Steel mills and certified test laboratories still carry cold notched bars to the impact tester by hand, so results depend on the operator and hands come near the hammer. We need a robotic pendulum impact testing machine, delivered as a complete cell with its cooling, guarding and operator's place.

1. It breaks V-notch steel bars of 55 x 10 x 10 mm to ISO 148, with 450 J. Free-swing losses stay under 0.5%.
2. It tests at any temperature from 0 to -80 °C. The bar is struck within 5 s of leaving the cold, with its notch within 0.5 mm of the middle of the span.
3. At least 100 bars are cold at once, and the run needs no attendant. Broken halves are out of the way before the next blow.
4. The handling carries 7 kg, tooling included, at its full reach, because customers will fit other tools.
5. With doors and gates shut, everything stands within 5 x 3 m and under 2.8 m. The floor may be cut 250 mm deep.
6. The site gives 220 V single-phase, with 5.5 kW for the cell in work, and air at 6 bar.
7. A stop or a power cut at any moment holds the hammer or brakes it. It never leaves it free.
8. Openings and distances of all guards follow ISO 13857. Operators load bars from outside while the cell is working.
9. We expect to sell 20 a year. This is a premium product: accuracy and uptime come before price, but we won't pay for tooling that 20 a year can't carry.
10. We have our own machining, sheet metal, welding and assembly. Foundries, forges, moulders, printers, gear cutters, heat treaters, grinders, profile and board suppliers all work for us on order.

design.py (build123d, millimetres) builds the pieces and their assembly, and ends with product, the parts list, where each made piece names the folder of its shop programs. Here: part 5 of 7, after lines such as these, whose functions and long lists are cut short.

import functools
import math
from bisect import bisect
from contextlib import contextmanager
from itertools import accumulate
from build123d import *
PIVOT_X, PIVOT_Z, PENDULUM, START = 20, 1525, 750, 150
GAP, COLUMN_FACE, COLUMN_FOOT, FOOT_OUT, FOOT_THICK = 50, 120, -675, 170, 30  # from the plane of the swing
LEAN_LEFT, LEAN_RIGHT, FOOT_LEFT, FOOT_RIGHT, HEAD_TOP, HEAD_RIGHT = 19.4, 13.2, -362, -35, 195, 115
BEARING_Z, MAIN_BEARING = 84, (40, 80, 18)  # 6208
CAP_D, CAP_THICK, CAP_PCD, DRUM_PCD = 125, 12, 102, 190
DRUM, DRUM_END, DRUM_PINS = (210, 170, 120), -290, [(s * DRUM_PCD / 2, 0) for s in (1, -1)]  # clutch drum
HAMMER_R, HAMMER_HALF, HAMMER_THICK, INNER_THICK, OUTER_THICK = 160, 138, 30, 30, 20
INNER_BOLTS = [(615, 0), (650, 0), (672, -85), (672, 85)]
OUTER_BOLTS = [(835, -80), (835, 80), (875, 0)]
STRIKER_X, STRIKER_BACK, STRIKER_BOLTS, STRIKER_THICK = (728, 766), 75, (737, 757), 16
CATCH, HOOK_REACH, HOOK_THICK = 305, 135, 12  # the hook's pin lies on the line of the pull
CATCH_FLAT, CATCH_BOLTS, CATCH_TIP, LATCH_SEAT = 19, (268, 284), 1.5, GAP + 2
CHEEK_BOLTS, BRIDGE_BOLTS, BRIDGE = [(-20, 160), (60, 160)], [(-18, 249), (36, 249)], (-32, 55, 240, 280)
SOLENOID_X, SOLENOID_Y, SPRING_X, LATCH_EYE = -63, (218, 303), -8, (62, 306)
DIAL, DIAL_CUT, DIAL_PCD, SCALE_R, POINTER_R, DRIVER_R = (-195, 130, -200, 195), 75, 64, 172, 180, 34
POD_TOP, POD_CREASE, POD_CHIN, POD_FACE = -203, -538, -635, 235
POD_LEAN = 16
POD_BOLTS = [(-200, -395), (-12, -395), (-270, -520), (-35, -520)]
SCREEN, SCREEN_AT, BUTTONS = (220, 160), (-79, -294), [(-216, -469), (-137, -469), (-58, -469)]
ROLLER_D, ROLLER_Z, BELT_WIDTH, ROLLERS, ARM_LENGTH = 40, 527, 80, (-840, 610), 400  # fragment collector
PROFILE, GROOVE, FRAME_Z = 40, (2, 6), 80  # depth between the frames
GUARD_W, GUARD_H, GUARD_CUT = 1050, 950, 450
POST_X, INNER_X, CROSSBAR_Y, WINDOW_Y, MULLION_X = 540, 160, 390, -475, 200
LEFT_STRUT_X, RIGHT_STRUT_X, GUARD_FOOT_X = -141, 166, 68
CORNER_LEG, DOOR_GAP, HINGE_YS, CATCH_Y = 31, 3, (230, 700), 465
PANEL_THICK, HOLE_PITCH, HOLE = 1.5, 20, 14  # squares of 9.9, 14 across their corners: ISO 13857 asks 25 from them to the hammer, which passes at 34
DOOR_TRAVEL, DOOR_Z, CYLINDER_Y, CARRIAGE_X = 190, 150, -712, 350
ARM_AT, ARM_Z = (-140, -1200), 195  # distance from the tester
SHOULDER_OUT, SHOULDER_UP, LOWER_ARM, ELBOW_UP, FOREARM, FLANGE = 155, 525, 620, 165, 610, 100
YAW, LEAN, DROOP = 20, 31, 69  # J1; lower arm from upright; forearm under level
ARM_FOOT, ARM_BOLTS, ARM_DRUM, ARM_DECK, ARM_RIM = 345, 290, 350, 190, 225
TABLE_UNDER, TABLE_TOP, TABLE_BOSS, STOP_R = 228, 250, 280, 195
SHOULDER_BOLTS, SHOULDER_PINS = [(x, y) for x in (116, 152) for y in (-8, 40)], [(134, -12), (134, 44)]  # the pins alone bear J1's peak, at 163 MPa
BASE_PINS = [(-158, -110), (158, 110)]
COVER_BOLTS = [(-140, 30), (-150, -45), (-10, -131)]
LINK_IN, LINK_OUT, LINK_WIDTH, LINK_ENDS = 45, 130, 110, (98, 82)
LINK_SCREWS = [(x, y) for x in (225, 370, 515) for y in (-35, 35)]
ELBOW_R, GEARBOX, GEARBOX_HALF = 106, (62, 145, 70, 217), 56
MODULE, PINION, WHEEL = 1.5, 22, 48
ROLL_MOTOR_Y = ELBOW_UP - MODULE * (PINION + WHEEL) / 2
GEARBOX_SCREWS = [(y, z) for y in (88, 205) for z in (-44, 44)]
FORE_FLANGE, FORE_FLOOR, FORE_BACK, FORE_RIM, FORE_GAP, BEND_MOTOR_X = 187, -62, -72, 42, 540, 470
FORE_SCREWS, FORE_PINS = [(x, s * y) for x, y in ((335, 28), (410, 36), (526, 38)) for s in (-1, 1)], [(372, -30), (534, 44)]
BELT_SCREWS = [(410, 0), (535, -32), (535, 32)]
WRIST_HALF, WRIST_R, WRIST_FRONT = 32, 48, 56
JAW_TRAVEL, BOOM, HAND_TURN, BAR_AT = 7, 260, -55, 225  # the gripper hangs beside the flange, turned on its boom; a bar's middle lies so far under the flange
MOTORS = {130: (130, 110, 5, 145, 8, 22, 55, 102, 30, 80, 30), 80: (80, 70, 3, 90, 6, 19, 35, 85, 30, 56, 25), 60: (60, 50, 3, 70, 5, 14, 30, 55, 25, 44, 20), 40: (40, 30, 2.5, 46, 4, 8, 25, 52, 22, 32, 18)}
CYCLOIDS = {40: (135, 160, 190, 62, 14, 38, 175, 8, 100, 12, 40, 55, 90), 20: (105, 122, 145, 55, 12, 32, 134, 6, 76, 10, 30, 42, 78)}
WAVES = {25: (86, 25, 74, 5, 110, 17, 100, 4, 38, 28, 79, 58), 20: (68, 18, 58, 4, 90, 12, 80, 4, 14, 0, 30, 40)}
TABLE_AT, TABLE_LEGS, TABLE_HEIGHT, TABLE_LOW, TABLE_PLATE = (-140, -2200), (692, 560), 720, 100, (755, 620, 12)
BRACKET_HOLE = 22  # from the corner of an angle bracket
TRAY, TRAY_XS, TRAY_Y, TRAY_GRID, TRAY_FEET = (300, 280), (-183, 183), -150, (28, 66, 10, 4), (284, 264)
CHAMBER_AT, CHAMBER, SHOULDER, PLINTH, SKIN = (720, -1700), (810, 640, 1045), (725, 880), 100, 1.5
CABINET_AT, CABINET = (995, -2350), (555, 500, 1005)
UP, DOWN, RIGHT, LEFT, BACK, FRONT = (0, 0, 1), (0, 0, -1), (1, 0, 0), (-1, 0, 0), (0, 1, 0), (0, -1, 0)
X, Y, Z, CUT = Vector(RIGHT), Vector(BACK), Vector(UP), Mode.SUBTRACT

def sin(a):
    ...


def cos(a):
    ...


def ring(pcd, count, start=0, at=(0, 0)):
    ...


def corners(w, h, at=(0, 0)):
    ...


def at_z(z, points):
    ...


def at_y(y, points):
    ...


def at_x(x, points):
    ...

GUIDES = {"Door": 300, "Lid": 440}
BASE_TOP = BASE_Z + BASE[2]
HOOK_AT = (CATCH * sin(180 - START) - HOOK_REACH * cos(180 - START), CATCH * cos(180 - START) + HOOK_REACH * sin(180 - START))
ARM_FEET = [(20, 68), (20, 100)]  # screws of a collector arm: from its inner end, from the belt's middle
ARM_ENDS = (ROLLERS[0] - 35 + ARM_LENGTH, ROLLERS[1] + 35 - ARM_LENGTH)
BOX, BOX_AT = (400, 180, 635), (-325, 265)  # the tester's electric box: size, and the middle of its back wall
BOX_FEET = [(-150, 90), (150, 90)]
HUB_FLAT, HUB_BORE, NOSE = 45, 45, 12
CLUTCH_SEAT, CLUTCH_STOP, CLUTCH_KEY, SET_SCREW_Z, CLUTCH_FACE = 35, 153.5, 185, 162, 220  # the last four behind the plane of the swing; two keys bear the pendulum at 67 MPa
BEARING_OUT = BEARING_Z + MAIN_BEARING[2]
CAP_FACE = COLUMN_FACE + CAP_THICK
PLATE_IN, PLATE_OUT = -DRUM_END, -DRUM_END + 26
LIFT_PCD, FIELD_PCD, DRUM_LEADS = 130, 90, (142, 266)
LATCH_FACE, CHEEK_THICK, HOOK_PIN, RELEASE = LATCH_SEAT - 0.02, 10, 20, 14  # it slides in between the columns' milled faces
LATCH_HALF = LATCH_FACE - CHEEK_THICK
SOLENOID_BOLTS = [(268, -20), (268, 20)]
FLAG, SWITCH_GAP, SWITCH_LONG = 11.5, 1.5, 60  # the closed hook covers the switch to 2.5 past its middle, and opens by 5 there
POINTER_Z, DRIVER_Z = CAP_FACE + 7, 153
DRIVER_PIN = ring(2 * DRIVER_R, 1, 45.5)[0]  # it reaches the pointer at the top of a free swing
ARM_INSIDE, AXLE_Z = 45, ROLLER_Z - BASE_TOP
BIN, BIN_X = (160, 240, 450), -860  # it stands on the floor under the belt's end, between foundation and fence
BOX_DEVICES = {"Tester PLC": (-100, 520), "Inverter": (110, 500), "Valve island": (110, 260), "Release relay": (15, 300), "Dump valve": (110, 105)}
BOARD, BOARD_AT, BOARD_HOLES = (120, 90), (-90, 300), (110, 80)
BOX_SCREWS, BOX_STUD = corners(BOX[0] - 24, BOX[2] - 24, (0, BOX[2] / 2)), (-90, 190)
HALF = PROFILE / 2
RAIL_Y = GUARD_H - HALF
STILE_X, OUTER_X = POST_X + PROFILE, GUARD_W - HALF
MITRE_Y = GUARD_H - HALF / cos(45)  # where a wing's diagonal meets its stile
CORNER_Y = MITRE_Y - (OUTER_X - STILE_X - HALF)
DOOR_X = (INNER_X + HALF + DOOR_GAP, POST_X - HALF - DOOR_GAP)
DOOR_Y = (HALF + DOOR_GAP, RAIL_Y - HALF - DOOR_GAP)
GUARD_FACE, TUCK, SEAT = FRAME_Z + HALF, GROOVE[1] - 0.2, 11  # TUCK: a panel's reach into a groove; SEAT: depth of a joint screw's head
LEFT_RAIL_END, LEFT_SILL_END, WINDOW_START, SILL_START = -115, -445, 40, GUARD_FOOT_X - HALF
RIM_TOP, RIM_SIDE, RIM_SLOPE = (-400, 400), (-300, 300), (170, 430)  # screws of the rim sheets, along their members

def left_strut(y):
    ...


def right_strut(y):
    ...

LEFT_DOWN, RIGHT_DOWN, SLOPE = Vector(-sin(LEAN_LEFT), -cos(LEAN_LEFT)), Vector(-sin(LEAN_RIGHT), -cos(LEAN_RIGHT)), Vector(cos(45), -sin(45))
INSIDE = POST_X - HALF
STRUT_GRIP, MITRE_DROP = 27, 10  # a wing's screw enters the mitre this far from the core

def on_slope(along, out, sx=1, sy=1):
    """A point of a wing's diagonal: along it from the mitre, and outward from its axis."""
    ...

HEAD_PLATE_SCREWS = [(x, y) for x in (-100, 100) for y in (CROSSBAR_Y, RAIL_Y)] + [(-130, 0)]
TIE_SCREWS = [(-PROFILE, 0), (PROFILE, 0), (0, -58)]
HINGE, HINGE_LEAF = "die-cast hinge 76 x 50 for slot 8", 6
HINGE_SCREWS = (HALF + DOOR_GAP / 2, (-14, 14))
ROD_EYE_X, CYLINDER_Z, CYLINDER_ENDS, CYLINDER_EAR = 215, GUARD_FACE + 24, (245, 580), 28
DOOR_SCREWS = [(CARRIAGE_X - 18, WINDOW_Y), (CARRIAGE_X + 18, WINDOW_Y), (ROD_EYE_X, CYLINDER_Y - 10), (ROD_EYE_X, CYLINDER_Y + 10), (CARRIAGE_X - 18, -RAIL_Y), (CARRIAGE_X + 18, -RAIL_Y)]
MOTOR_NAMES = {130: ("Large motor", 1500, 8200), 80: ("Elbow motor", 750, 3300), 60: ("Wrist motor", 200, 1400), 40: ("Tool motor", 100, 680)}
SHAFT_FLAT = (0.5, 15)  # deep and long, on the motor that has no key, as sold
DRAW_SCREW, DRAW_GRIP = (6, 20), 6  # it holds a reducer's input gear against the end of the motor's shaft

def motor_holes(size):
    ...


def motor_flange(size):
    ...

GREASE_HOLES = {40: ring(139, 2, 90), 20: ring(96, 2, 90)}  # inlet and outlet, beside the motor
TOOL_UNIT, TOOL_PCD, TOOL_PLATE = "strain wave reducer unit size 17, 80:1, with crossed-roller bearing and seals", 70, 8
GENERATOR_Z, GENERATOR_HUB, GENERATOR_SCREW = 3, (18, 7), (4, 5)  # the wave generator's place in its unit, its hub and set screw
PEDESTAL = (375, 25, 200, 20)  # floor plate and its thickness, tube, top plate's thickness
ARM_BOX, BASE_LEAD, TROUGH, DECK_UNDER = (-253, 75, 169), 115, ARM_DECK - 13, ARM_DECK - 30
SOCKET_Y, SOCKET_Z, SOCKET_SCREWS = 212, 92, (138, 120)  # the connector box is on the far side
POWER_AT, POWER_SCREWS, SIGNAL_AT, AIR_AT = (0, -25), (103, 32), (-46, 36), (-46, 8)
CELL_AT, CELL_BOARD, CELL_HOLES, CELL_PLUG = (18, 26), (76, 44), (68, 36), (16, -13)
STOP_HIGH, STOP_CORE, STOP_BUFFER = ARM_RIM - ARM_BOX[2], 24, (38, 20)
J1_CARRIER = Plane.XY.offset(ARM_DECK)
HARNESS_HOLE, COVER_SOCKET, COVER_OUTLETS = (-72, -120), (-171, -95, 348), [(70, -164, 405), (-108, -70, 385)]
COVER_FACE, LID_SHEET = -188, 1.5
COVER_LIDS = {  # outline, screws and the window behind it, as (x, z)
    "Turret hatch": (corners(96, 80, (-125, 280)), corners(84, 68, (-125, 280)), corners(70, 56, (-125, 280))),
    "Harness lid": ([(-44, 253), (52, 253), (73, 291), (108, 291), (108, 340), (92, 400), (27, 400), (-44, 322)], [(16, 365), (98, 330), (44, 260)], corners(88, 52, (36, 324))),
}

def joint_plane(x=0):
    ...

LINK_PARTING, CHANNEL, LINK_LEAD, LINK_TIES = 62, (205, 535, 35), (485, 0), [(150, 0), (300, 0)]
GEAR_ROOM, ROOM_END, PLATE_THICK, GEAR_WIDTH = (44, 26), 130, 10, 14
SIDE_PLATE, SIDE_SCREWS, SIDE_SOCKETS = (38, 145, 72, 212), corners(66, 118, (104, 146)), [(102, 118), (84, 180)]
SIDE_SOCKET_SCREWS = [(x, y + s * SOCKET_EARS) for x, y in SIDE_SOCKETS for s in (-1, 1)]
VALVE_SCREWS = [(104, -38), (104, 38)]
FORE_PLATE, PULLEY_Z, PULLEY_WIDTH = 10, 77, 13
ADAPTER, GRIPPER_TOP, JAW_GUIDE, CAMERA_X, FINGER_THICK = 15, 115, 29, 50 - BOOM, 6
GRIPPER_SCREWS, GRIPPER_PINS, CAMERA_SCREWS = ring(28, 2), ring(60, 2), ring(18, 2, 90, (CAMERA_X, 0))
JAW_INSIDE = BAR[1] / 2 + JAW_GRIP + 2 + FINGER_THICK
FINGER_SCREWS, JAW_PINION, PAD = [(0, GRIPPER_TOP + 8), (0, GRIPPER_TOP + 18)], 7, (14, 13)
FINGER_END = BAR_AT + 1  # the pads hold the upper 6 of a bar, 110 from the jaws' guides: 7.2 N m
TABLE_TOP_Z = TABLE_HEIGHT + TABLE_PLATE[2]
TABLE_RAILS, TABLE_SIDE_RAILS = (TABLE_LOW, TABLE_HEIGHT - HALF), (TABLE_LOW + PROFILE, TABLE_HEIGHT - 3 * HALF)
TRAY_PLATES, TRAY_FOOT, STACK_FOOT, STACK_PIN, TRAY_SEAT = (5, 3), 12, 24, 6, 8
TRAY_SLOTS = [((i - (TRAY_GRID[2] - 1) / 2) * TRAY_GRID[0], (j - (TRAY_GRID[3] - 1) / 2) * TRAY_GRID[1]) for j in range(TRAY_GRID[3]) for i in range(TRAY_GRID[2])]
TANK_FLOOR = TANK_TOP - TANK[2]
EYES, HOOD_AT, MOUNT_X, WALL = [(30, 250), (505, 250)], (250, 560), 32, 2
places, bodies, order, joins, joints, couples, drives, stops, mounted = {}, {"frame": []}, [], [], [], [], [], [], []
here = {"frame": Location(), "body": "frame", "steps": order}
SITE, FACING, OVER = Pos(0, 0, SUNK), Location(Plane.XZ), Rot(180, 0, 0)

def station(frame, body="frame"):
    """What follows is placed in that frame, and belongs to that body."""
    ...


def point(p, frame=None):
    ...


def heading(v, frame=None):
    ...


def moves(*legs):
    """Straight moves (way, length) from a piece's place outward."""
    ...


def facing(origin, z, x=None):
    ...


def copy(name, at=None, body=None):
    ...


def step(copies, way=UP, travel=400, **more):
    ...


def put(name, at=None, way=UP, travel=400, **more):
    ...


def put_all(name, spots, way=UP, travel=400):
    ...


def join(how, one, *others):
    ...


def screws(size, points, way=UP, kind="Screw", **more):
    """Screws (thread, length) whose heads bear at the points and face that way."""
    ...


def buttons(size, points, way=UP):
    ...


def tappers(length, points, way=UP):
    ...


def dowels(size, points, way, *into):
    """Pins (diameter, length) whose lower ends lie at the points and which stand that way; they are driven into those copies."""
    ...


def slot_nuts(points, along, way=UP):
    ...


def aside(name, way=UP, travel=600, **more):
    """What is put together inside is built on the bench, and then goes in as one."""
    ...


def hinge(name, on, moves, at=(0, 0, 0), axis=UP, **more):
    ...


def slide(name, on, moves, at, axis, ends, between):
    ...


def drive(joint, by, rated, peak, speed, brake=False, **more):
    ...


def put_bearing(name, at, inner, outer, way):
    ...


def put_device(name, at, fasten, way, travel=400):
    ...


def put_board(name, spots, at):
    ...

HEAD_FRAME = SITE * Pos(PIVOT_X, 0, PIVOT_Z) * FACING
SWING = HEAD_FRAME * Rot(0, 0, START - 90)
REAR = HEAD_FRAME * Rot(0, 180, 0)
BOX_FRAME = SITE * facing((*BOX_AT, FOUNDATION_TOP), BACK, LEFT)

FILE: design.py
def fit_pendulum():
    """Every screw of the pendulum, the latch, the lift drive and the arm goes in with medium thread locker."""
    station(SWING, "pendulum")
    half = HAMMER_THICK / 2
    with aside("pendulum", RIGHT):
        hub = put("Hub")
        rod_ = put("Pendulum rod", Pos(HUB_FLAT, 0, 0), RIGHT)
        join("weld", rod_, hub, put("Rod shoe", way=RIGHT))  # MAG fillets
        put("Catch lug", way=BACK)
        screws((6, 50), [(x, -CATCH_FLAT, 0) for x in CATCH_BOLTS], FRONT)
        put("Hammer")
        put("Striker")
        screws((6, 70), [(x, HAMMER_HALF - 7, 0) for x in STRIKER_BOLTS], BACK)  # the slot's end takes the blow
        for name, thick, bolts in (("Inner weight", INNER_THICK, INNER_BOLTS), ("Outer weight", OUTER_THICK, OUTER_BOLTS)):
            for side, turn in ((1, Location()), (-1, OVER)):
                put(name, turn * Pos(0, 0, half), Z * side)
                screws((12, thick), at_z(side * (half + thick - 13), bolts), Z * side)
    with aside("shaft", DOWN):
        shaft = put("Pivot shaft")
        join("press", shaft, put("Hub key", Pos(5.5 - HUB_BORE / 2, 0, 0) * Rot(0, 0, 180), LEFT, 60))
    put("Hub spacer")
    for side, turn in ((1, Location()), (-1, OVER)):
        inner, outer = put_bearing("Main bearing", turn * Pos(0, 0, BEARING_Z), "pendulum", "frame", Z * side)
        join("press", inner, shaft)
        join("press", outer, "Front column-1" if side > 0 else "Rear column-1")  # a push fit H7: the front cap clamps its ring, the rear ring floats
    put("Locknut", Pos(0, 0, BEARING_OUT))
    for name, frame in (("Front cap", HEAD_FRAME), ("Rear cap", REAR)):
        station(frame)
        put(name)
        screws((8, 20), at_z(CAP_FACE - 8, ring(CAP_PCD, 4, 45)))
    housing, ring_ = step([copy("Encoder housing", Pos(0, 0, CAP_FACE)), copy("Encoder hub", Pos(0, 0, CAP_FACE + 0.5), "pendulum")])
    join("press", ring_, shaft)  # it slides on, and its own clamp ring grips
    screws((4, 18), at_z(CAP_FACE + 13, ring(DIAL_PCD, 3, 30)))
    station(SWING, "pendulum")
    for s in (-1, 1):
        join("press", shaft, put("Clutch key", Pos(0, s * (CLUTCH_SEAT / 2 - 5), -CLUTCH_KEY) * Rot(0, 0, 90 * s), Y * s, 20))
    with aside("clutch armature", DOWN):
        join("press", shaft, put("Clutch armature", OVER))
        put("Set screw", facing((CLUTCH_SEAT / 2 + 12, 0, -SET_SCREW_Z), RIGHT), RIGHT, 40)
    station(HEAD_FRAME)
    hinge("pendulum", "frame", "pendulum", axis=DOWN, range=[0, 2 * START], after={"release": RELEASE})


def fit_latch():
    station(HEAD_FRAME)
    bridge_screws = lambda s: screws((8, 20), at_z(s * LATCH_FACE, BRIDGE_BOLTS + [HOOK_AT]), Z * s)
    with aside("latch", None, path=moves(((sin(180 - START), cos(180 - START), 0), 40), (BACK, 60), (LEFT, 500))):
        put("Latch bridge")
        coil, plunger = step([copy("Solenoid", Pos(SOLENOID_X, 0, 0)), copy("Plunger", Pos(SOLENOID_X, 0, 0), "plunger")], LEFT)
        screws((6, 55), at_x(BRIDGE[1] - 40, SOLENOID_BOLTS), RIGHT)
        put("Latch buffer", facing((BRIDGE[1], 255, 0), RIGHT), RIGHT, 60)
        spring = put("Hook spring", facing((SPRING_X, BRIDGE[3] - 8, 0), BACK), BACK, 100)
        step([copy("Hook", Pos(*HOOK_AT, 0), "hook")], BACK)
        join("press", plunger, step([copy("Plunger pin", Pos(SOLENOID_X, HOOK_AT[1], -10), "plunger")], UP, 60)[0])
        put("Hook pin", Pos(*HOOK_AT, 0))
        for s, z in ((1, HOOK_THICK / 2 + 0.1), (-1, -LATCH_HALF)):
            put("Hook spacer", Pos(*HOOK_AT, z), Z * s)
        put("Latch cheek", Pos(0, 0, LATCH_HALF))
        bridge_screws(1)
        with aside("rear cheek", DOWN):
            put("Latch cheek", Pos(0, 0, -LATCH_FACE))
            put("Latch switch", Pos(*LATCH_EYE, -HOOK_THICK / 2 - SWITCH_GAP), DOWN)
            for s, z in ((1, -LATCH_HALF), (-1, -LATCH_FACE - 4)):
                put("Switch nut", Pos(*LATCH_EYE, z), Z * s, 60)
        bridge_screws(-1)
    for s in (-1, 1):
        screws((10, 60), at_z(s * (COLUMN_FACE - 20), CHEEK_BOLTS), Z * s)
    slide("release", "frame", "plunger", (SOLENOID_X, SOLENOID_Y[1], 0), FRONT, (0, RELEASE), [plunger, coil])
    hinge("hook", "frame", "hook", (*HOOK_AT, 0))
    drive("release", [coil, plunger], 100, 140, 150)  # 395 N on the greased tooth and the spring ask 75 to 85 N; the tooth holds by 10 and lifts 12.8
    return {"loops": [{"between": ["hook", "plunger"], "type": "slot", "at": point((SOLENOID_X, HOOK_AT[1], 0)), "axis": heading(UP), "along": heading(RIGHT)}],
            "springs": [{"copy": spring, "from": ["frame", point((SPRING_X, BRIDGE[3] - 8, 0))], "to": ["hook", point((SPRING_X, HOOK_AT[1] - 10, 0))]}]}


def fit_collector():
    for end, turn in zip(ARM_ENDS, (180, 0)):
        station(SITE * Pos(end, 0, BASE_TOP) * Rot(0, 0, turn))
        for name, s in (("Collector arm left", 1), ("Collector arm right", -1)):
            put(name, travel=120)
            screws((8, 16), [(x, s * y, 3) for x, y in ARM_FEET])
    station(SITE * Pos(ROLLERS[0], 0, ROLLER_Z) * FACING)
    motor, shell = step([copy("Roller motor"), copy("Drive roller", body="drive roller")], BACK, 120)
    hinge("collector", "frame", "drive roller")
    drive("collector", [motor, shell], 2, 4, 430)
    station(SITE * Pos(ROLLERS[1], 0, ROLLER_Z) * FACING)
    with aside("idler", BACK, 120):
        axle_ = put("Idler axle")
        roller = step([copy("Idler roller", body="idler")])[0]
        for s, z in ((1, 36), (-1, -44)):
            inner, outer = put_bearing("Roller bearing", Pos(0, 0, z), "frame", "idler", Z * s)
            join("press", inner, axle_)
            join("press", outer, roller)
    hinge("idler", "frame", "idler")
    station(SITE * Pos(0, 0, ROLLER_Z) * FACING)
    for s in (-1, 1):
        screws((6, 12), [(x, 0, s * (ARM_INSIDE + 3)) for x in ROLLERS], Z * s)
    couples.append({"follows": "idler", "drive": "collector", "between": [roller, shell], "belt": put("Collector belt", way=None, in_place="wound")})  # endless: looped over the slack rollers
    station(SITE * Pos(BIN_X, 0, 0))
    with aside("fragment bin", FRONT):
        shell = put("Bin shell")
        join("weld", shell, put("Bin floor", way=RIGHT))
    mounted.append(shell)


def fit_drive_and_dial():
    station(REAR)
    with aside("lift drive"):
        case, shaft = step([copy("Lift gear motor"), copy("Lift shaft", body="lift")])
        put("Drive plate", way=DOWN)
        screws((10, 35), at_z(PLATE_IN + 11, ring(LIFT_PCD, 4, 22.5)), DOWN)
        put("Clutch field", way=DOWN)
        screws((6, 20), at_z(PLATE_IN - 8, ring(FIELD_PCD, 4)), DOWN)
        join("press", shaft, rotor := step([copy("Clutch rotor", body="lift")], DOWN)[0])
    for x, y in ring(DRUM[0] - 18, 4, 45):
        screws((8, 25), [(x, y, PLATE_IN + 11)], (x, y, 0))
    hinge("lift", "frame", "lift")
    # Without current the clutch is shut, as drawn: it lifts, backs up the hook, and in a stop or a power cut slips the swing to rest against the braked worm within 70 degrees.
    couples.append({"follows": "lift", "drive": "pendulum", "ratio": 1, "between": [rotor, "Clutch armature-1"], "friction": True})
    drive("pendulum", [case, shaft], 400, 400, 21, True)  # the gear motor gives 620 N m, the clutch passes 400, the pendulum asks 241
    station(HEAD_FRAME)
    with aside("control pod", None, path=moves((UP, 2), (BACK, 25), (UP, 400))):
        put("Control pod", Rot(0, 0, -POD_LEAN))
        put("Touch screen", Pos(*SCREEN_AT, POD_FACE))
        screws((4, 8), at_z(POD_FACE - 3, corners(SCREEN[0] - 30, SCREEN[1] - 50, SCREEN_AT)), DOWN)
        for name, spot in zip(("Green button", "Stop button", "Green button"), BUTTONS):
            put(name, Pos(*spot, POD_FACE), travel=100)
        put_all("Button nut", [Pos(*spot, POD_FACE - 11) for spot in BUTTONS], DOWN, 150)
    screws((5, 16), at_z(COLUMN_FACE + 6, POD_BOLTS))
    put("Dial", Pos(0, 0, CAP_FACE))
    buttons((4, 8), at_z(CAP_FACE + 3, ring(DIAL_PCD, 3, 30)))
    pointer = step([copy("Pointer", Pos(0, 0, POINTER_Z), "pointer")])[0]
    washer = put("Pointer washer", Pos(0, 0, POINTER_Z + 2))
    join("press", put("Pointer collar", Pos(0, 0, POINTER_Z + 2.7)), "Front cap-1")
    hinge("pointer", "frame", "pointer", range=[-29, 300], holds_by=[washer, pointer])
    station(HEAD_FRAME, "pendulum")
    with aside("dial driver"):
        join("press", put("Dial driver", Pos(0, 0, DRIVER_Z)), pin := put("Driver pin", Pos(*DRIVER_PIN, POINTER_Z + 0.3), DOWN, 60))
    screws((6, 20), [(0, 0, DRIVER_Z + 8)])  # loosened, it lets the driver turn to set the zero
    stops.extend({"joint": "pointer", "at": end, "between": [pointer, pin]} for end in (-29, 300))
    station(BOX_FRAME)
    put("Electric box")
    screws((8, 20), [(x, 2, z) for x, z in BOX_FEET], BACK)
    for name, spot in BOX_DEVICES.items():
        put_device(name, Pos(*spot, 12), functools.partial(screws, (4, 8)), UP)
    join("weld", "Electric box-1", put("Earth stud", Pos(*BOX_STUD, 12), travel=60))
    put_board("Driver board", corners(*BOARD_HOLES), Pos(*BOARD_AT, 12))
    put("Box cover", Pos(0, 0, BOX[1]))
    buttons((5, 10), at_z(BOX[1] + 2, BOX_SCREWS))


# ---------------------------------------------------------------- guard

GUARD = SITE * Pos(0, 0, PIVOT_Z) * FACING
GRIP = HALF - SEAT  # a joint screw's head bears this far from the axis of the profile that it passes


def lay(name, x, y, angle=0, way=UP, flip=False):
    return put(name, Pos(x, y, 0) * Rot(0, 0, angle) * Rot(180 * flip, 0, 0), way, 500)


def joint_screws(points, way):
    buttons((8, 45), [Vector(p) + Vector(way) * GRIP for p in points], way)


def strut_screw(x, y, way):
    buttons((8, 45), [Vector(x, y) + way * STRUT_GRIP], way)


def fit_middle_frame(side):
    low = HALF - RAIL_Y
    lay("Crossbar", HALF - INNER_X, CROSSBAR_Y)
    for s in (-1, 1):
        lay("Inner post", s * INNER_X, HALF, 90, X * s, s > 0)
        joint_screws([(s * INNER_X, CROSSBAR_Y)], X * s)
    lay("Top rail", -INSIDE, RAIL_Y, way=BACK, flip=True)
    joint_screws([(s * INNER_X, RAIL_Y) for s in (-1, 1)], BACK)
    lay("Left rail", -INSIDE, 0, way=FRONT)
    lay("Right rail", INNER_X - HALF, 0, way=FRONT)
    joint_screws([(s * INNER_X, 0) for s in (-1, 1)], FRONT)
    lay("Left strut", left_strut(low), low, 90 - LEAN_LEFT, FRONT)
    strut_screw(left_strut(-HALF), -HALF, -LEFT_DOWN)
    lay("Left sill", -INSIDE, -RAIL_Y, way=FRONT)
    strut_screw(left_strut(low), low, LEFT_DOWN)
    put("Left panel", way=LEFT, travel=500)
    with aside(f"window frame {side}", FRONT):
        lay("Window rail", WINDOW_START, WINDOW_Y)
        lay("Mullion", MULLION_X, low, 90, FRONT)
        joint_screws([(MULLION_X, WINDOW_Y)], BACK)
        lay("Right strut", right_strut(WINDOW_Y + HALF), WINDOW_Y + HALF, 90 - LEAN_RIGHT, BACK)
        strut_screw(right_strut(WINDOW_Y + HALF), WINDOW_Y + HALF, RIGHT_DOWN)
        lay("Right sill", SILL_START, -RAIL_Y, way=FRONT)
        joint_screws([(MULLION_X, -RAIL_Y)], FRONT)
        put("Guard foot", facing((GUARD_FOOT_X, BASE_TOP - PIVOT_Z, 0), BACK, X * -side), FRONT)
        screws((8, 25), [(GUARD_FOOT_X, -GUARD_H - 12, 0)], FRONT)
    put("Right panel", way=RIGHT, travel=500)
    put("Low panel", way=RIGHT, travel=500)
    if side < 0:
        put("Rear panel", way=RIGHT, travel=500)
        put("Rear panel", Rot(0, 180, 0), LEFT, 500)
    lay("Guard post", POST_X, -GUARD_H, 90, RIGHT, True)
    joint_screws([(POST_X, y) for y in (-RAIL_Y, WINDOW_Y, 0, RAIL_Y)], RIGHT)
    lay("Left guard post", -POST_X, BASE_TOP - PIVOT_Z, 90, LEFT)
    joint_screws([(-POST_X, y) for y in (-RAIL_Y, 0, RAIL_Y)], LEFT)


def fit_wing():
    frame = here["frame"]
    lay("Wing stile", STILE_X, -GUARD_H, 90)
    lay("Wing rail", STILE_X + HALF, 0, way=RIGHT)
    joint_screws([(STILE_X, 0)], LEFT)
    put_all("Wing panel", [Location(), OVER], RIGHT, 500)
    lay("Wing post", OUTER_X, CORNER_LEG - CORNER_Y, 90, RIGHT)
    joint_screws([(OUTER_X, 0)], RIGHT)
    for turn in (Location(), OVER):
        station(frame * turn)
        with aside(f"wing corner {len(places.get('Corner joint', [])) + 1}", (1, 1, 0)):
            lay("Wing diagonal", STILE_X + HALF, MITRE_Y, -45)
            put("Corner joint", Pos(OUTER_X, CORNER_Y, 0), SLOPE, 200)
            buttons((8, 25), [Vector(OUTER_X, CORNER_Y) - SLOPE * (CORNER_LEG - 9)], SLOPE)
        buttons((8, 25), [(OUTER_X, CORNER_Y - CORNER_LEG + 9, 0)], BACK)
        joint_screws([(STILE_X, MITRE_Y - MITRE_DROP)], LEFT)


def fit_door(name):
    (x0, x1), (y0, y1), pin = DOOR_X, DOOR_Y, DOOR_X[1] + DOOR_GAP / 2
    frame = here["frame"]
    station(frame, name)
    with aside(name):
        put("Door panel")
        for y, way in ((y0 + HALF, FRONT), (y1 - HALF, BACK)):
            lay("Door bar", x0 + PROFILE, y, way=way)
        for x, way in ((x0 + HALF, LEFT), (x1 - HALF, RIGHT)):
            lay("Door stile", x, y0, 90, way, way == RIGHT)
            joint_screws([(x, y0 + HALF), (x, y1 - HALF)], way)
        slot_nuts([(x1 - HALF, y + dy, HALF) for y in HINGE_YS for dy in HINGE_SCREWS[1]] + [(x0 + HALF, CATCH_Y + dy, HALF) for dy in (-24, 24)], BACK)
    station(frame)
    slot_nuts([(POST_X, y + dy, HALF) for y in HINGE_YS for dy in HINGE_SCREWS[1]] + [(INNER_X, CATCH_Y, HALF)], BACK)
    switch = put("Door switch", Pos(INNER_X, CATCH_Y, HALF))
    screws((5, 16), [(INNER_X, CATCH_Y, HALF + 5)])
    for y in HINGE_YS:
        leaves = step([copy("Post leaf", Pos(pin, y, HALF)), copy("Door leaf", Pos(pin, y, HALF), name)])
    for x, body in ((POST_X, "frame"), (x1 - HALF, name)):
        station(frame, body)
        buttons((5, 12), [(x, y + dy, HALF + 3) for y in HINGE_YS for dy in HINGE_SCREWS[1]])
    handle = put("Door handle", Pos(x0 + HALF, CATCH_Y, HALF))
    screws((5, 16), [(x0 + HALF, CATCH_Y + dy, HALF + 5) for dy in (-24, 24)])
    hinge(name, "frame", name, (pin, CATCH_Y, HALF + HINGE_LEAF), BACK, range=[0, 180], holds_by="hand")  # it swings freely; shut, the switch's magnet holds it; a power cut that frees it also brakes the pendulum
    stops.extend([{"joint": name, "at": 0, "between": [handle, switch]}, {"joint": name, "at": 180, "between": leaves[::-1]}])


def fit_guard():
    foot = BASE_TOP - PIVOT_Z
    for side in (1, -1):
        frame, out = GUARD * Pos(0, 0, side * FRAME_Z), Z * side
        station(frame)
        with aside(f"guard frame {side}", out):
            fit_middle_frame(side)
        screws((8, 20), [(GUARD_FOOT_X, foot + 10, side * 42)], BACK)
        slot_nuts([(-POST_X, foot + 22, side * HALF)], BACK, out)
        put("Floor bracket", facing((-POST_X, foot, side * HALF), X * -side, out), out, 200)
        screws((5, 16), [(-POST_X, foot + 22, side * (HALF + 5))], out)
        screws((8, 18), [(-POST_X, foot + 5, side * 42)], BACK)
        for turn in (0, 180):
            station(frame * Rot(0, 0, turn))
            with aside(f"wing {side} {turn}", RIGHT):
                fit_wing()
            station(frame * Pos(STILE_X * cos(turn), 0, 0) * Rot(0, 180 * (side < 0), 0) * Pos(0, 0, HALF))
            for x, y in TIE_SCREWS:
                slot_nuts([(x, y, 0)], RIGHT if x * cos(turn) * side > 0 else BACK)
            put("Wing tie")
            buttons((5, 16), at_z(5, TIE_SCREWS))
    station(GUARD)
    both = lambda spots: [(x, y, z) for x, y in spots for z in (-FRAME_Z, FRAME_Z)]
    put("Top rim", way=BACK)
    buttons((5, 12), both([(x, GUARD_H + PANEL_THICK) for x in RIM_TOP]), BACK)
    for s in (-1, 1):
        buttons((5, 12), both([on_slope(a, HALF + PANEL_THICK, s) for a in RIM_SLOPE]), (s, 1, 0))
        put("Side rim", facing((s * GUARD_W, 0, 0), X * s, BACK), X * s)
        buttons((5, 12), both([(s * (GUARD_W + PANEL_THICK), y) for y in RIM_SIDE]), X * s)
        put("Low rim", facing((*on_slope(0, HALF, s, -1), 0), (s, -1, 0), (s, 1, 0)))
        buttons((5, 12), both([on_slope(a, HALF + PANEL_THICK, s, -1) for a in RIM_SLOPE]), (s, -1, 0))
    for s in (1, -1):
        slot_nuts(at_z(s * GUARD_FACE, HEAD_PLATE_SCREWS), RIGHT, Z * s)
        put("Head plate", Pos(0, 0, GUARD_FACE if s > 0 else -GUARD_FACE - PANEL_THICK), Z * s)
        buttons((5, 12), at_z(s * (GUARD_FACE + PANEL_THICK), HEAD_PLATE_SCREWS), Z * s)
    for name, turn in (("right door", Location()), ("left door", Pos(0, RAIL_Y, 0) * Rot(0, 0, 180))):
        station(GUARD * Pos(0, 0, FRAME_Z) * turn)
        fit_door(name)
    station(GUARD)
    start = CARRIAGE_X + 60 - GUIDES["Door"]
    rail_screws = [(start + x, WINDOW_Y) for x in (20, GUIDES["Door"] / 2, GUIDES["Door"] - 20)]
    slot_nuts(at_z(GUARD_FACE, rail_screws), RIGHT)
    step([copy("Door rail", Pos(start, WINDOW_Y, GUARD_FACE)), copy("Door carriage", Pos(CARRIAGE_X, WINDOW_Y, GUARD_FACE), "loading door")])
    screws((5, 20), at_z(GUARD_FACE + 8, rail_screws))
    ears = [(POST_X, CYLINDER_Y + s * CYLINDER_EAR) for s in (-1, 1)]
    slot_nuts(at_z(GUARD_FACE, ears), BACK)
    barrel, piston = step([copy("Door cylinder", Pos(0, CYLINDER_Y, CYLINDER_Z)), copy("Door piston", Pos(0, CYLINDER_Y, CYLINDER_Z), "loading door")])
    screws((5, 16), at_z(GUARD_FACE + 5, ears))
    shut = [(x - DOOR_TRAVEL, y) for x, y in DOOR_SCREWS[:2] + DOOR_SCREWS[4:]]  # the same plate, screwed shut, closes the rear window
    slot_nuts(at_z(-GUARD_FACE, shut), RIGHT, DOWN)
    put_all("Carriage spacer", [Pos(CARRIAGE_X - DOOR_TRAVEL, y, -GUARD_FACE - 20) for y in (WINDOW_Y, -RAIL_Y)], DOWN)
    put("Loading door", Pos(-DOOR_TRAVEL, 0, -GUARD_FACE - 23), DOWN)
    buttons((5, 35), at_z(-GUARD_FACE - 23, shut), DOWN)
    station(GUARD, "loading door")
    put("Carriage spacer", Pos(CARRIAGE_X, WINDOW_Y, DOOR_Z - 20))
    put("Loading door", Pos(0, 0, DOOR_Z))
    buttons((5, 30), at_z(DOOR_Z + 3, DOOR_SCREWS[:2]))
    buttons((5, 10), at_z(DOOR_Z + 3, DOOR_SCREWS[2:4]))
    slide("loading door", "frame", "loading door", (CARRIAGE_X, WINDOW_Y, GUARD_FACE + 9), LEFT, (0, DOOR_TRAVEL), [piston, barrel])
    drive("loading door", [barrel, piston], 245, 295, 300)


# ---------------------------------------------------------------- arm

ARM_BASE = SITE * Pos(*ARM_AT, ARM_Z)
TURRET = ARM_BASE * Rot(0, 0, YAW)
SHOULDER_FRAME = TURRET * Pos(SHOULDER_OUT, 0, SHOULDER_UP) * FACING
LINK = SHOULDER_FRAME * Rot(0, 0, 90 - LEAN)
ELBOW = LINK * Pos(LOWER_ARM, 0, 0) * Rot(0, 0, LEAN - 90 - DROOP)
FORE = ELBOW * Pos(0, ELBOW_UP, 0)
WRIST = FORE * Pos(FOREARM, 0, 0) * Rot(0, 0, DROOP)
TOOL = WRIST * facing((FLANGE, 0, 0), RIGHT, BACK)
HAND = TOOL * Pos(-BOOM, 0, 0) * Rot(0, 0, HAND_TURN)
SOCKET_FRAME = ARM_BASE * facing((0, SOCKET_Y, SOCKET_Z), BACK, LEFT)
SOCKET_SIDE = {"J2": 90, "J3": 180, "J4": 90}  # how far a motor is turned, to bring its sockets to the harness
motor_frames = {}


def put_motor(size, frame, body, joint, clocked=0):
    """Returns stator and rotor; the rotor gets a hinge of its own."""
    name = MOTOR_NAMES[size][0]
    station(frame, body)
    turn = Rot(0, 0, SOCKET_SIDE.get(joint, 0))
    motor_frames[joint] = size, frame * turn
    parts = step([copy(f"{name} stator", turn), copy(f"{name} rotor", Rot(0, 0, clocked), f"{joint} rotor"), copy(f"{name} brake", turn), copy(f"{name} encoder", turn)], DOWN, 300)
    hinge(f"{joint} rotor", body, f"{joint} rotor")
    return parts[:2]


def motor_screws(size):
    screws((MOTORS[size][4], {130: 25, 80: 18, 60: 14, 40: 12}[size]), at_z(-motor_flange(size), motor_holes(size)), DOWN)


def put_cycloid(size, motor, joint, frame, body, carrier_frame, carrier_body, ratio):
    carrier, spigot, flange, long, f0, f1, pcd, m, out_pcd, out_m, pinion, seal, face = CYCLOIDS[size]
    station(frame, body)
    join("press", put(f"Oil seal {pinion}", Pos(0, 0, long + 2), DOWN, 100), {"J1": "Turntable-1", "J2": "Shoulder-1", "J3": "Elbow-1"}[joint])
    put(f"Reducer {size} O-ring", Pos(0, 0, long + 1), DOWN, 100)
    case, output = step([copy(f"Reducer {size} case"), copy(f"Reducer {size} carrier", frame.inverse() * carrier_frame, carrier_body)], DOWN, 200)
    screws((m, 5 * m), at_z(f0, ring(pcd, 8, 22.5)), DOWN)
    put_all("Grease plug", [Pos(x, y, face) for x, y in GREASE_HOLES[size]], travel=30)
    station(frame * Pos(0, 0, face) * OVER, body)
    with aside(f"{joint} motor", DOWN, 300):  # the input gear is sold loose, and goes in with the motor
        stator, rotor = put_motor(motor, here["frame"], body, joint)
        station(frame, f"{joint} rotor")
        gear_in = put(f"Reducer {size} input gear", way=DOWN, travel=100)
        screws(DRAW_SCREW, [(0, 0, face - MOTORS[motor][6] - DRAW_GRIP)], DOWN)  # the key drives; sealant under the head keeps the grease from the motor
    motor_screws(motor)
    couples.append({"follows": f"{joint} rotor", "drive": joint, "ratio": ratio, "between": [gear_in, output], "unit": True})
    return [stator, rotor]


def fit_turret():
    station(TURRET, "turret")
    dowels((12, 50), at_z(TABLE_BOSS - 25, SHOULDER_PINS), UP, put("Turntable"))
    drive("J1", put_cycloid(40, 130, "J1", TURRET * J1_CARRIER.location, "turret", ARM_BASE * J1_CARRIER.location, "frame", -120), 412, 1029, 200, True)
    station(TURRET, "turret")
    put("Shoulder", TURRET.inverse() * SHOULDER_FRAME)
    screws((12, 50), at_z(TABLE_UNDER + 22, SHOULDER_BOLTS), DOWN)
    screws((16, 20), [(STOP_R, 0, TABLE_UNDER)], DOWN)  # its head meets the stop's buffer
    drive("J2", put_cycloid(40, 130, "J2", SHOULDER_FRAME * joint_plane().location, "turret", LINK * joint_plane().location, "lower arm", -121), 412, 1029, 200, True)
    station(ARM_BASE)
    with aside("arm base", DOWN):
        put("Arm base")
        post = put("Stop post", Pos(-STOP_R, 0, ARM_BOX[2]))
        join("press", post, put("Stop buffer", Pos(-STOP_R, 0, ARM_RIM - STOP_BUFFER[1])))
        station(SOCKET_FRAME)
        with aside("socket plate"):
            put("Socket plate")
            put("Power socket", Pos(*POWER_AT, 3), travel=100)
            screws((4, 8), at_z(7, corners(*POWER_SCREWS, POWER_AT)))
            for name, nut, spot, z in (("Panel socket", "Button nut", SIGNAL_AT, -8), ("Air bulkhead", "Switch nut", AIR_AT, -4)):
                put(name, Pos(*spot, 3), travel=100)
                put(nut, Pos(*spot, z), DOWN, 100)
            put_board("Battery board", corners(*CELL_HOLES), Pos(*CELL_AT, 0) * Rot(0, 180, 0))
        screws((4, 8), at_z(3, corners(*SOCKET_SCREWS)))
    screws((12, 50), at_z(DECK_UNDER + 2, ring(CYCLOIDS[40][8], 6)), DOWN)
    hinge("J1", "frame", "turret", (0, 0, ARM_DECK + 30), range=[-170 - YAW, 170 - YAW])


def fit_wrist():
    station(WRIST, "wrist")
    wrist = put("Wrist")
    unit = WRIST * facing((WRIST_FRONT, 0, 0), RIGHT, BACK)
    station(unit, "wrist")
    with aside("tool motor"):
        put("Motor flange")
        motor = put_motor(40, unit, "wrist", "J6")
        motor_screws(40)
        station(unit * Pos(0, 0, TOOL_PLATE + GENERATOR_Z), "J6 rotor")
        generator = put("Wave 17 generator", travel=60)  # sold loose; flush with the shaft's end, and its set screw bears on the flat
        put("Generator set screw", facing((MOTORS[40][5] / 2 - SHAFT_FLAT[0] + GENERATOR_SCREW[1], 0, GENERATOR_HUB[1] / 2), RIGHT), RIGHT, 60)
    station(unit * Pos(0, 0, TOOL_PLATE), "wrist")
    with aside("tool gear", travel=100):
        case, flange = step([copy("Wave 17 circular spline"), copy("Tool flange", body="tool")])
        station(TOOL, "tool")
        dowels((5, 12), at_z(-6, ring(31.5, 1)), UP, flange)
    screws((4, 30), at_z(16, ring(TOOL_PCD, 4, 45)))
    hinge("J6", "wrist", "tool", (0, 0, 22), range=[-360, 360])
    couples.append({"follows": "J6 rotor", "drive": "J6", "ratio": -80, "between": [generator, flange], "unit": True})
    drive("J6", motor, 18, 54, 450, True)
    station(WRIST * Pos(0, 0, -WRIST_HALF) * OVER, "wrist")
    fixed, output, generator = step([copy("Wave 20 circular spline", Rot(0, 0, DROOP), "forearm"), copy("Wave 20 flexspline"), copy("Wave 20 generator", body="J5 input")], travel=100)
    screws((4, 18), at_z(WAVES[20][5], ring(WAVES[20][6], 4, 45)))
    hinge("J5 input", "forearm", "J5 input")
    couples.append({"follows": "J5 input", "drive": "J5", "ratio": 80, "between": [generator, output], "unit": True})
    station(WRIST, "wrist")
    inner, outer = put_bearing("Wrist bearing", Pos(0, 0, FORE_RIM), "wrist", "forearm", UP)
    join("press", inner, wrist)
    join("press", outer, "Forearm cheek-1")
    hinge("J5", "forearm", "wrist", (0, 0, -40), range=[-115 - DROOP, 115 - DROOP])

def fit_forearm():
    station(FORE, "forearm")
    put("Forearm")
    station(FORE * facing((FORE_FLANGE, 0, 0), LEFT, BACK), "forearm")
    step([copy("Wave 25 circular spline", body="elbow"), copy("Wave 25 flexspline"), copy("Wave 25 generator", body="J4 input")])
    screws((4, 22), at_z(WAVES[25][5], ring(WAVES[25][6], 8, 22.5)))
    station(FORE, "forearm")
    with aside("wrist"):
        fit_wrist()
    screws((4, 16), at_z(FORE_BACK, ring(WAVES[20][2], 6, 30, (FOREARM, 0))), DOWN)
    motor = put_motor(60, FORE * Pos(BEND_MOTOR_X, 0, FORE_FLOOR) * OVER, "forearm", "J5")
    motor_screws(60)
    drive("J5", motor, 38, 96, 400, True)
    station(FORE * OVER, "forearm")
    small, large = (step([copy("Belt pulley", Pos(x, 0, PULLEY_Z), body)], travel=60)[0] for x, body in ((BEND_MOTOR_X, "J5 rotor"), (FOREARM, "J5 input")))
    join("press", small, motor[1])  # both pulleys slide on, and their bushes clamp
    join("press", large, "Wave 20 generator-1")
    couples.append({"follows": "J5 rotor", "drive": "J5 input", "between": [small, large], "belt": put("Wrist belt", Pos(0, 0, PULLEY_Z), None, in_place="wound")})  # endless: it goes on with the pulleys
    put("Belt cover", Pos(0, 0, -FORE_BACK))
    screws((4, 10), at_z(5 - FORE_BACK, BELT_SCREWS))
    station(FORE, "forearm")
    dowels((4, 12), at_z(FORE_RIM - 7, FORE_PINS), UP, "Forearm-1")
    put("Forearm cheek", Pos(0, 0, FORE_RIM))
    screws((5, 14), at_z(FORE_RIM + FORE_PLATE - 5, FORE_SCREWS))


def fit_elbow():
    x0, x1, y0, y1 = GEARBOX
    station(ELBOW, "elbow")
    put("Elbow")
    drive("J3", put_cycloid(20, 80, "J3", ELBOW * joint_plane().location, "elbow", LINK * joint_plane(LOWER_ARM).location, "lower arm", 120), 167, 412, 240, True)
    station(ELBOW, "elbow")
    with aside("forearm", RIGHT):
        fit_forearm()
    screws((5, 25), at_x(ROOM_END, ring(WAVES[25][2], 6, 30, (ELBOW_UP, 0))), LEFT)
    wheel = step([copy("Roll wheel", facing((x0 + 4, ELBOW_UP, 0), RIGHT, BACK), "J4 input")], LEFT, 200)[0]
    join("glue", wheel, "Wave 25 generator-1")  # removable retaining compound keeps it on the shaft; the key drives it
    with aside("gearbox lid", LEFT, 300):
        lid = put("Gearbox lid", facing((x0 - PLATE_THICK, 0, 0), RIGHT, BACK))
        join("press", lid, put("Cable sleeve", facing((x0 - PLATE_THICK, ELBOW_UP, 0), RIGHT), LEFT, 200))
    screws((5, 20), at_x(x0 - PLATE_THICK, GEARBOX_SCREWS), LEFT)
    station(ELBOW * facing((x0 - PLATE_THICK, ROLL_MOTOR_Y, 0), RIGHT, BACK), "elbow")
    with aside("roll motor", DOWN, 300):
        motor = put_motor(60, here["frame"], "elbow", "J4", clocked=180 / PINION)
        pinion = step([copy("Roll pinion", Pos(0, 0, PLATE_THICK + 4) * Rot(0, 0, 180 / PINION), "J4 rotor")], travel=60)[0]
    motor_screws(60)
    join("glue", pinion, motor[1])  # retaining compound keeps it on the shaft; the key drives it
    station(FORE, "elbow")
    hinge("J4", "elbow", "forearm", (FORE_FLANGE - 8, 0, 0), RIGHT, range=[-170, 170])
    hinge("J4 input", "elbow", "J4 input", (FORE_FLANGE - 40, 0, 0), RIGHT)
    couples.append({"follows": "J4 input", "drive": "J4", "ratio": -50, "between": ["Wave 25 generator-1", "Wave 25 flexspline-1"], "unit": True})
    couples.append({"follows": "J4 rotor", "drive": "J4 input", "ratio": -WHEEL / PINION, "between": [pinion, wheel]})
    drive("J4", motor, 45, 127, 330, True)
    station(ELBOW * Pos(0, 0, GEARBOX_HALF), "elbow")
    with aside("user plate"):
        put("User plate")
        put_all("User socket", [Pos(x, y, 3) for x, y in SIDE_SOCKETS], travel=60)
        screws((3, 8), at_z(8, SIDE_SOCKET_SCREWS))
    buttons((4, 8), at_z(3, SIDE_SCREWS))
    station(ELBOW * facing((VALVE_SCREWS[0][0], y1, 0), BACK, RIGHT), "elbow")
    put("Gripper valve")
    screws((4, 10), [(0, z, 4) for x, z in VALVE_SCREWS])


def fit_gripper():
    station(TOOL, "tool")
    with aside("hand", travel=100):
        put("Tool adapter")
        put("Camera", travel=100)
        screws((3, 12), at_z(7, CAMERA_SCREWS), DOWN)
        station(HAND, "tool")
        with aside("gripper", travel=100):
            body, pinion, *jaws = step([copy("Gripper body"), copy("Gripper pinion", body="jaw pinion"), copy("Piston jaw", body="upper jaw"), copy("Rack jaw", body="lower jaw")])
            dowels((5, 12), at_z(ADAPTER + 6, GRIPPER_PINS), DOWN, body)
            for s, name in ((1, "upper jaw"), (-1, "lower jaw")):
                station(HAND, name)
                at = facing((s * (JAW_INSIDE - FINGER_THICK / 2) + FINGER_THICK / 2, 0, 0), LEFT, FRONT)
                finger = put("Finger", at, travel=100)
                screws((3, 14), at_x(s * (JAW_INSIDE + 8), FINGER_SCREWS), X * s)
                join("glue", finger, put("Finger pad", at * Pos(0, FINGER_END - PAD[1] / 2, FINGER_THICK if s > 0 else -2), travel=60))
        screws((5, 18), at_z(6, GRIPPER_SCREWS), DOWN)
    screws((5, 16), at_z(ADAPTER - 6, ring(31.5, 4, 45)))
    station(HAND, "tool")
    for s, name, jaw in zip((1, -1), ("upper jaw", "lower jaw"), jaws):
        slide(name, "tool", name, (s * (JAW_INSIDE + 6), 0, GRIPPER_TOP - 8), X * -s, (0, JAW_TRAVEL), [jaw, body])
    hinge("jaw pinion", "tool", "jaw pinion", (0, 0, GRIPPER_TOP - 15))
    couples.append({"follows": "jaw pinion", "drive": "upper jaw", "ratio": 360 / (math.pi * JAW_PINION), "between": [pinion, jaws[0]], "unit": True})
    couples.append({"follows": "lower jaw", "drive": "jaw pinion", "ratio": math.pi * JAW_PINION / 360, "between": [jaws[1], pinion], "unit": True})
    drive("upper jaw", [body, jaws[0]], 65, 75, 50)


def fit_arm():
    station(ARM_BASE)
    with aside("pedestal"):
        foot = put("Pedestal foot", Pos(0, 0, -ARM_Z))
        join("weld", put("Pedestal tube", facing((0, 0, PEDESTAL[1] - ARM_Z), BACK, UP)), foot, top := put("Pedestal top"))  # MAG fillets
        dowels((12, 50), at_z(-PEDESTAL[3], BASE_PINS), UP, top)
    mounted.append(foot)
    with aside("turret"):
        fit_turret()
    for x, y in corners(ARM_BOLTS, ARM_BOLTS):
        screws((16, 45), [(x, y, 28)], path=moves((UP, 60), ((x, y, 0), 400)))
    station(TURRET, "turret")
    with aside("turret cover"):
        put("Turret cover")
        put("Panel socket", facing(COVER_SOCKET, FRONT), FRONT, 100)
        put("Button nut", facing(COVER_SOCKET, FRONT) * Pos(0, 0, -11), None, path=moves((BACK, 20), (DOWN, 200)))
    screws((5, 16), at_z(TABLE_TOP + 6, COVER_BOLTS))
    for name, (_, spots, _) in COVER_LIDS.items():
        put(name, facing((0, COVER_FACE, 0), FRONT, RIGHT), FRONT, 100)
        tappers(9.5, at_y(COVER_FACE - LID_SHEET, spots), FRONT)
    station(LINK, "lower arm")
    put("Lower arm", travel=200)
    screws((12, 40), at_z(LINK_PARTING + 1, ring(CYCLOIDS[40][8], 6)))
    hinge("J2", "turret", "lower arm", (0, 0, LINK_IN - 26), DOWN, range=[-80 - LEAN, 135 - LEAN])
    with aside("elbow", DOWN, 200):
        fit_elbow()
    screws((10, 35), at_z(LINK_PARTING + 1, ring(CYCLOIDS[20][8], 6, at=(LOWER_ARM, 0))))
    hinge("J3", "lower arm", "elbow", (LOWER_ARM, 0, LINK_IN - 22), UP, range=[-25, 165])
    put("Arm cover", Pos(0, 0, LINK_OUT - 2), travel=200)
    buttons((4, 10), at_z(LINK_OUT, LINK_SCREWS))
    fit_gripper()


# ---------------------------------------------------------------- table, chamber, cabinet, desk, ducts and fence

TABLE = SITE * Pos(*TABLE_AT, 0)
COLD = SITE * Pos(*CHAMBER_AT, 0)
CONTROL = SITE * Pos(*CABINET_AT, 0)
CABINET_DOOR = CONTROL * facing((CABINET[0] - WALL, 0, 0), RIGHT, BACK)
COLD_TURN = Rot(0, 0, -90)  # the cold bars lie from left to right, notch to the rear; the bath stands 25 over the highest
COLD_LEVELS = [TANK_FLOOR + TRAY_SEAT + STACK_FOOT + k * (STACK_FOOT + sum(TRAY_PLATES)) for k in range(3)]


def put_tray(name, at, under, cold=False, bars=0):
    """under: what its four feet stand on."""
    frame = here["frame"]
    station(frame * at)
    with aside(name):
        floor, comb = put("Tray floor"), put("Tray comb", Pos(0, 0, TRAY_PLATES[0]))
        feet = put_all("Stack foot" if cold else "Tray foot", [Pos(x, y, 0) for x, y in corners(*TRAY_FEET)], DOWN, 60)
        join("press" if cold else "weld", comb, *feet)  # the welds are TIG plugs, dressed flush
        put("Stack knob" if cold else "Tray knob", Pos(0, 0, sum(TRAY_PLATES)))
        buttons((5, 16), [(0, 0, 0)], DOWN)
    for foot, below in zip(feet, under):
        join("rests", foot, below)
    if bars:
        for bar in put_all("Specimen", [Pos(x, y, TRAY_PLATES[0]) for x, y in TRAY_SLOTS[:bars]], travel=60):
            join("rests", bar, floor)
    station(frame)
    return [comb] * 4


def fit_table():
    (w, d), top = TABLE_LEGS, TABLE_TOP_Z
    station(TABLE)
    for sy in (-1, 1):
        with aside(f"table frame {sy}", Y * sy):
            put_all("Table rail", [Pos(HALF - w / 2, sy * d / 2, z) * FACING for z in TABLE_RAILS])
            for sx in (-1, 1):
                mounted.append(put("Table leg", facing((sx * w / 2, sy * d / 2, 0), Y * sx, UP), X * sx))
                joint_screws([(sx * w / 2, sy * d / 2, z) for z in TABLE_RAILS], X * sx)
                mounted.append(put("Floor bracket", facing((sx * (w / 2 - HALF), sy * d / 2, 0), Y * sx, X * -sx), X * -sx, 100))
                screws((5, 16), [(sx * (w / 2 - HALF - 5), sy * d / 2, BRACKET_HOLE)], X * -sx)
                corner = Vector(sx * (w / 2 - HALF), sy * d / 2, TABLE_HEIGHT - PROFILE)
                put("Table gusset", facing(corner, Y * -sx, X * -sx), X * -sx, 100)
                screws((5, 12), [corner - X * sx * 5 - Z * BRACKET_HOLE], X * -sx)
                screws((5, 12), [corner - X * sx * BRACKET_HOLE - Z * 5], DOWN)
        if sy < 0:
            put_all("Table side rail", [Pos(sx * w / 2, HALF - d / 2, z) * Rot(0, 0, 90) * FACING for sx in (-1, 1) for z in TABLE_SIDE_RAILS], BACK)
        buttons((8, 45), [(sx * w / 2, sy * (d / 2 + 6), z) for sx in (-1, 1) for z in TABLE_SIDE_RAILS], Y * sy)
    for sx in (-1, 1):
        spot = (sx * (w / 2 - HALF - 19), -d / 2 - HALF, TABLE_LOW)
        slot_nuts([spot], RIGHT, FRONT)
        put("Rail clip", facing(spot, FRONT, RIGHT) * Pos(-19, 0, 0), FRONT)
        buttons((5, 16), [Vector(spot) - Y * 5], FRONT)
    plate = put("Table top", Pos(0, 0, TABLE_HEIGHT))
    buttons((8, 16), at_z(top - 5, corners(w, d)))
    for k, x in enumerate(TRAY_XS):
        put_tray(f"table tray {k}", Pos(x, TRAY_Y, top + TRAY_FOOT), [plate] * 4, bars=10 * (k == 0))
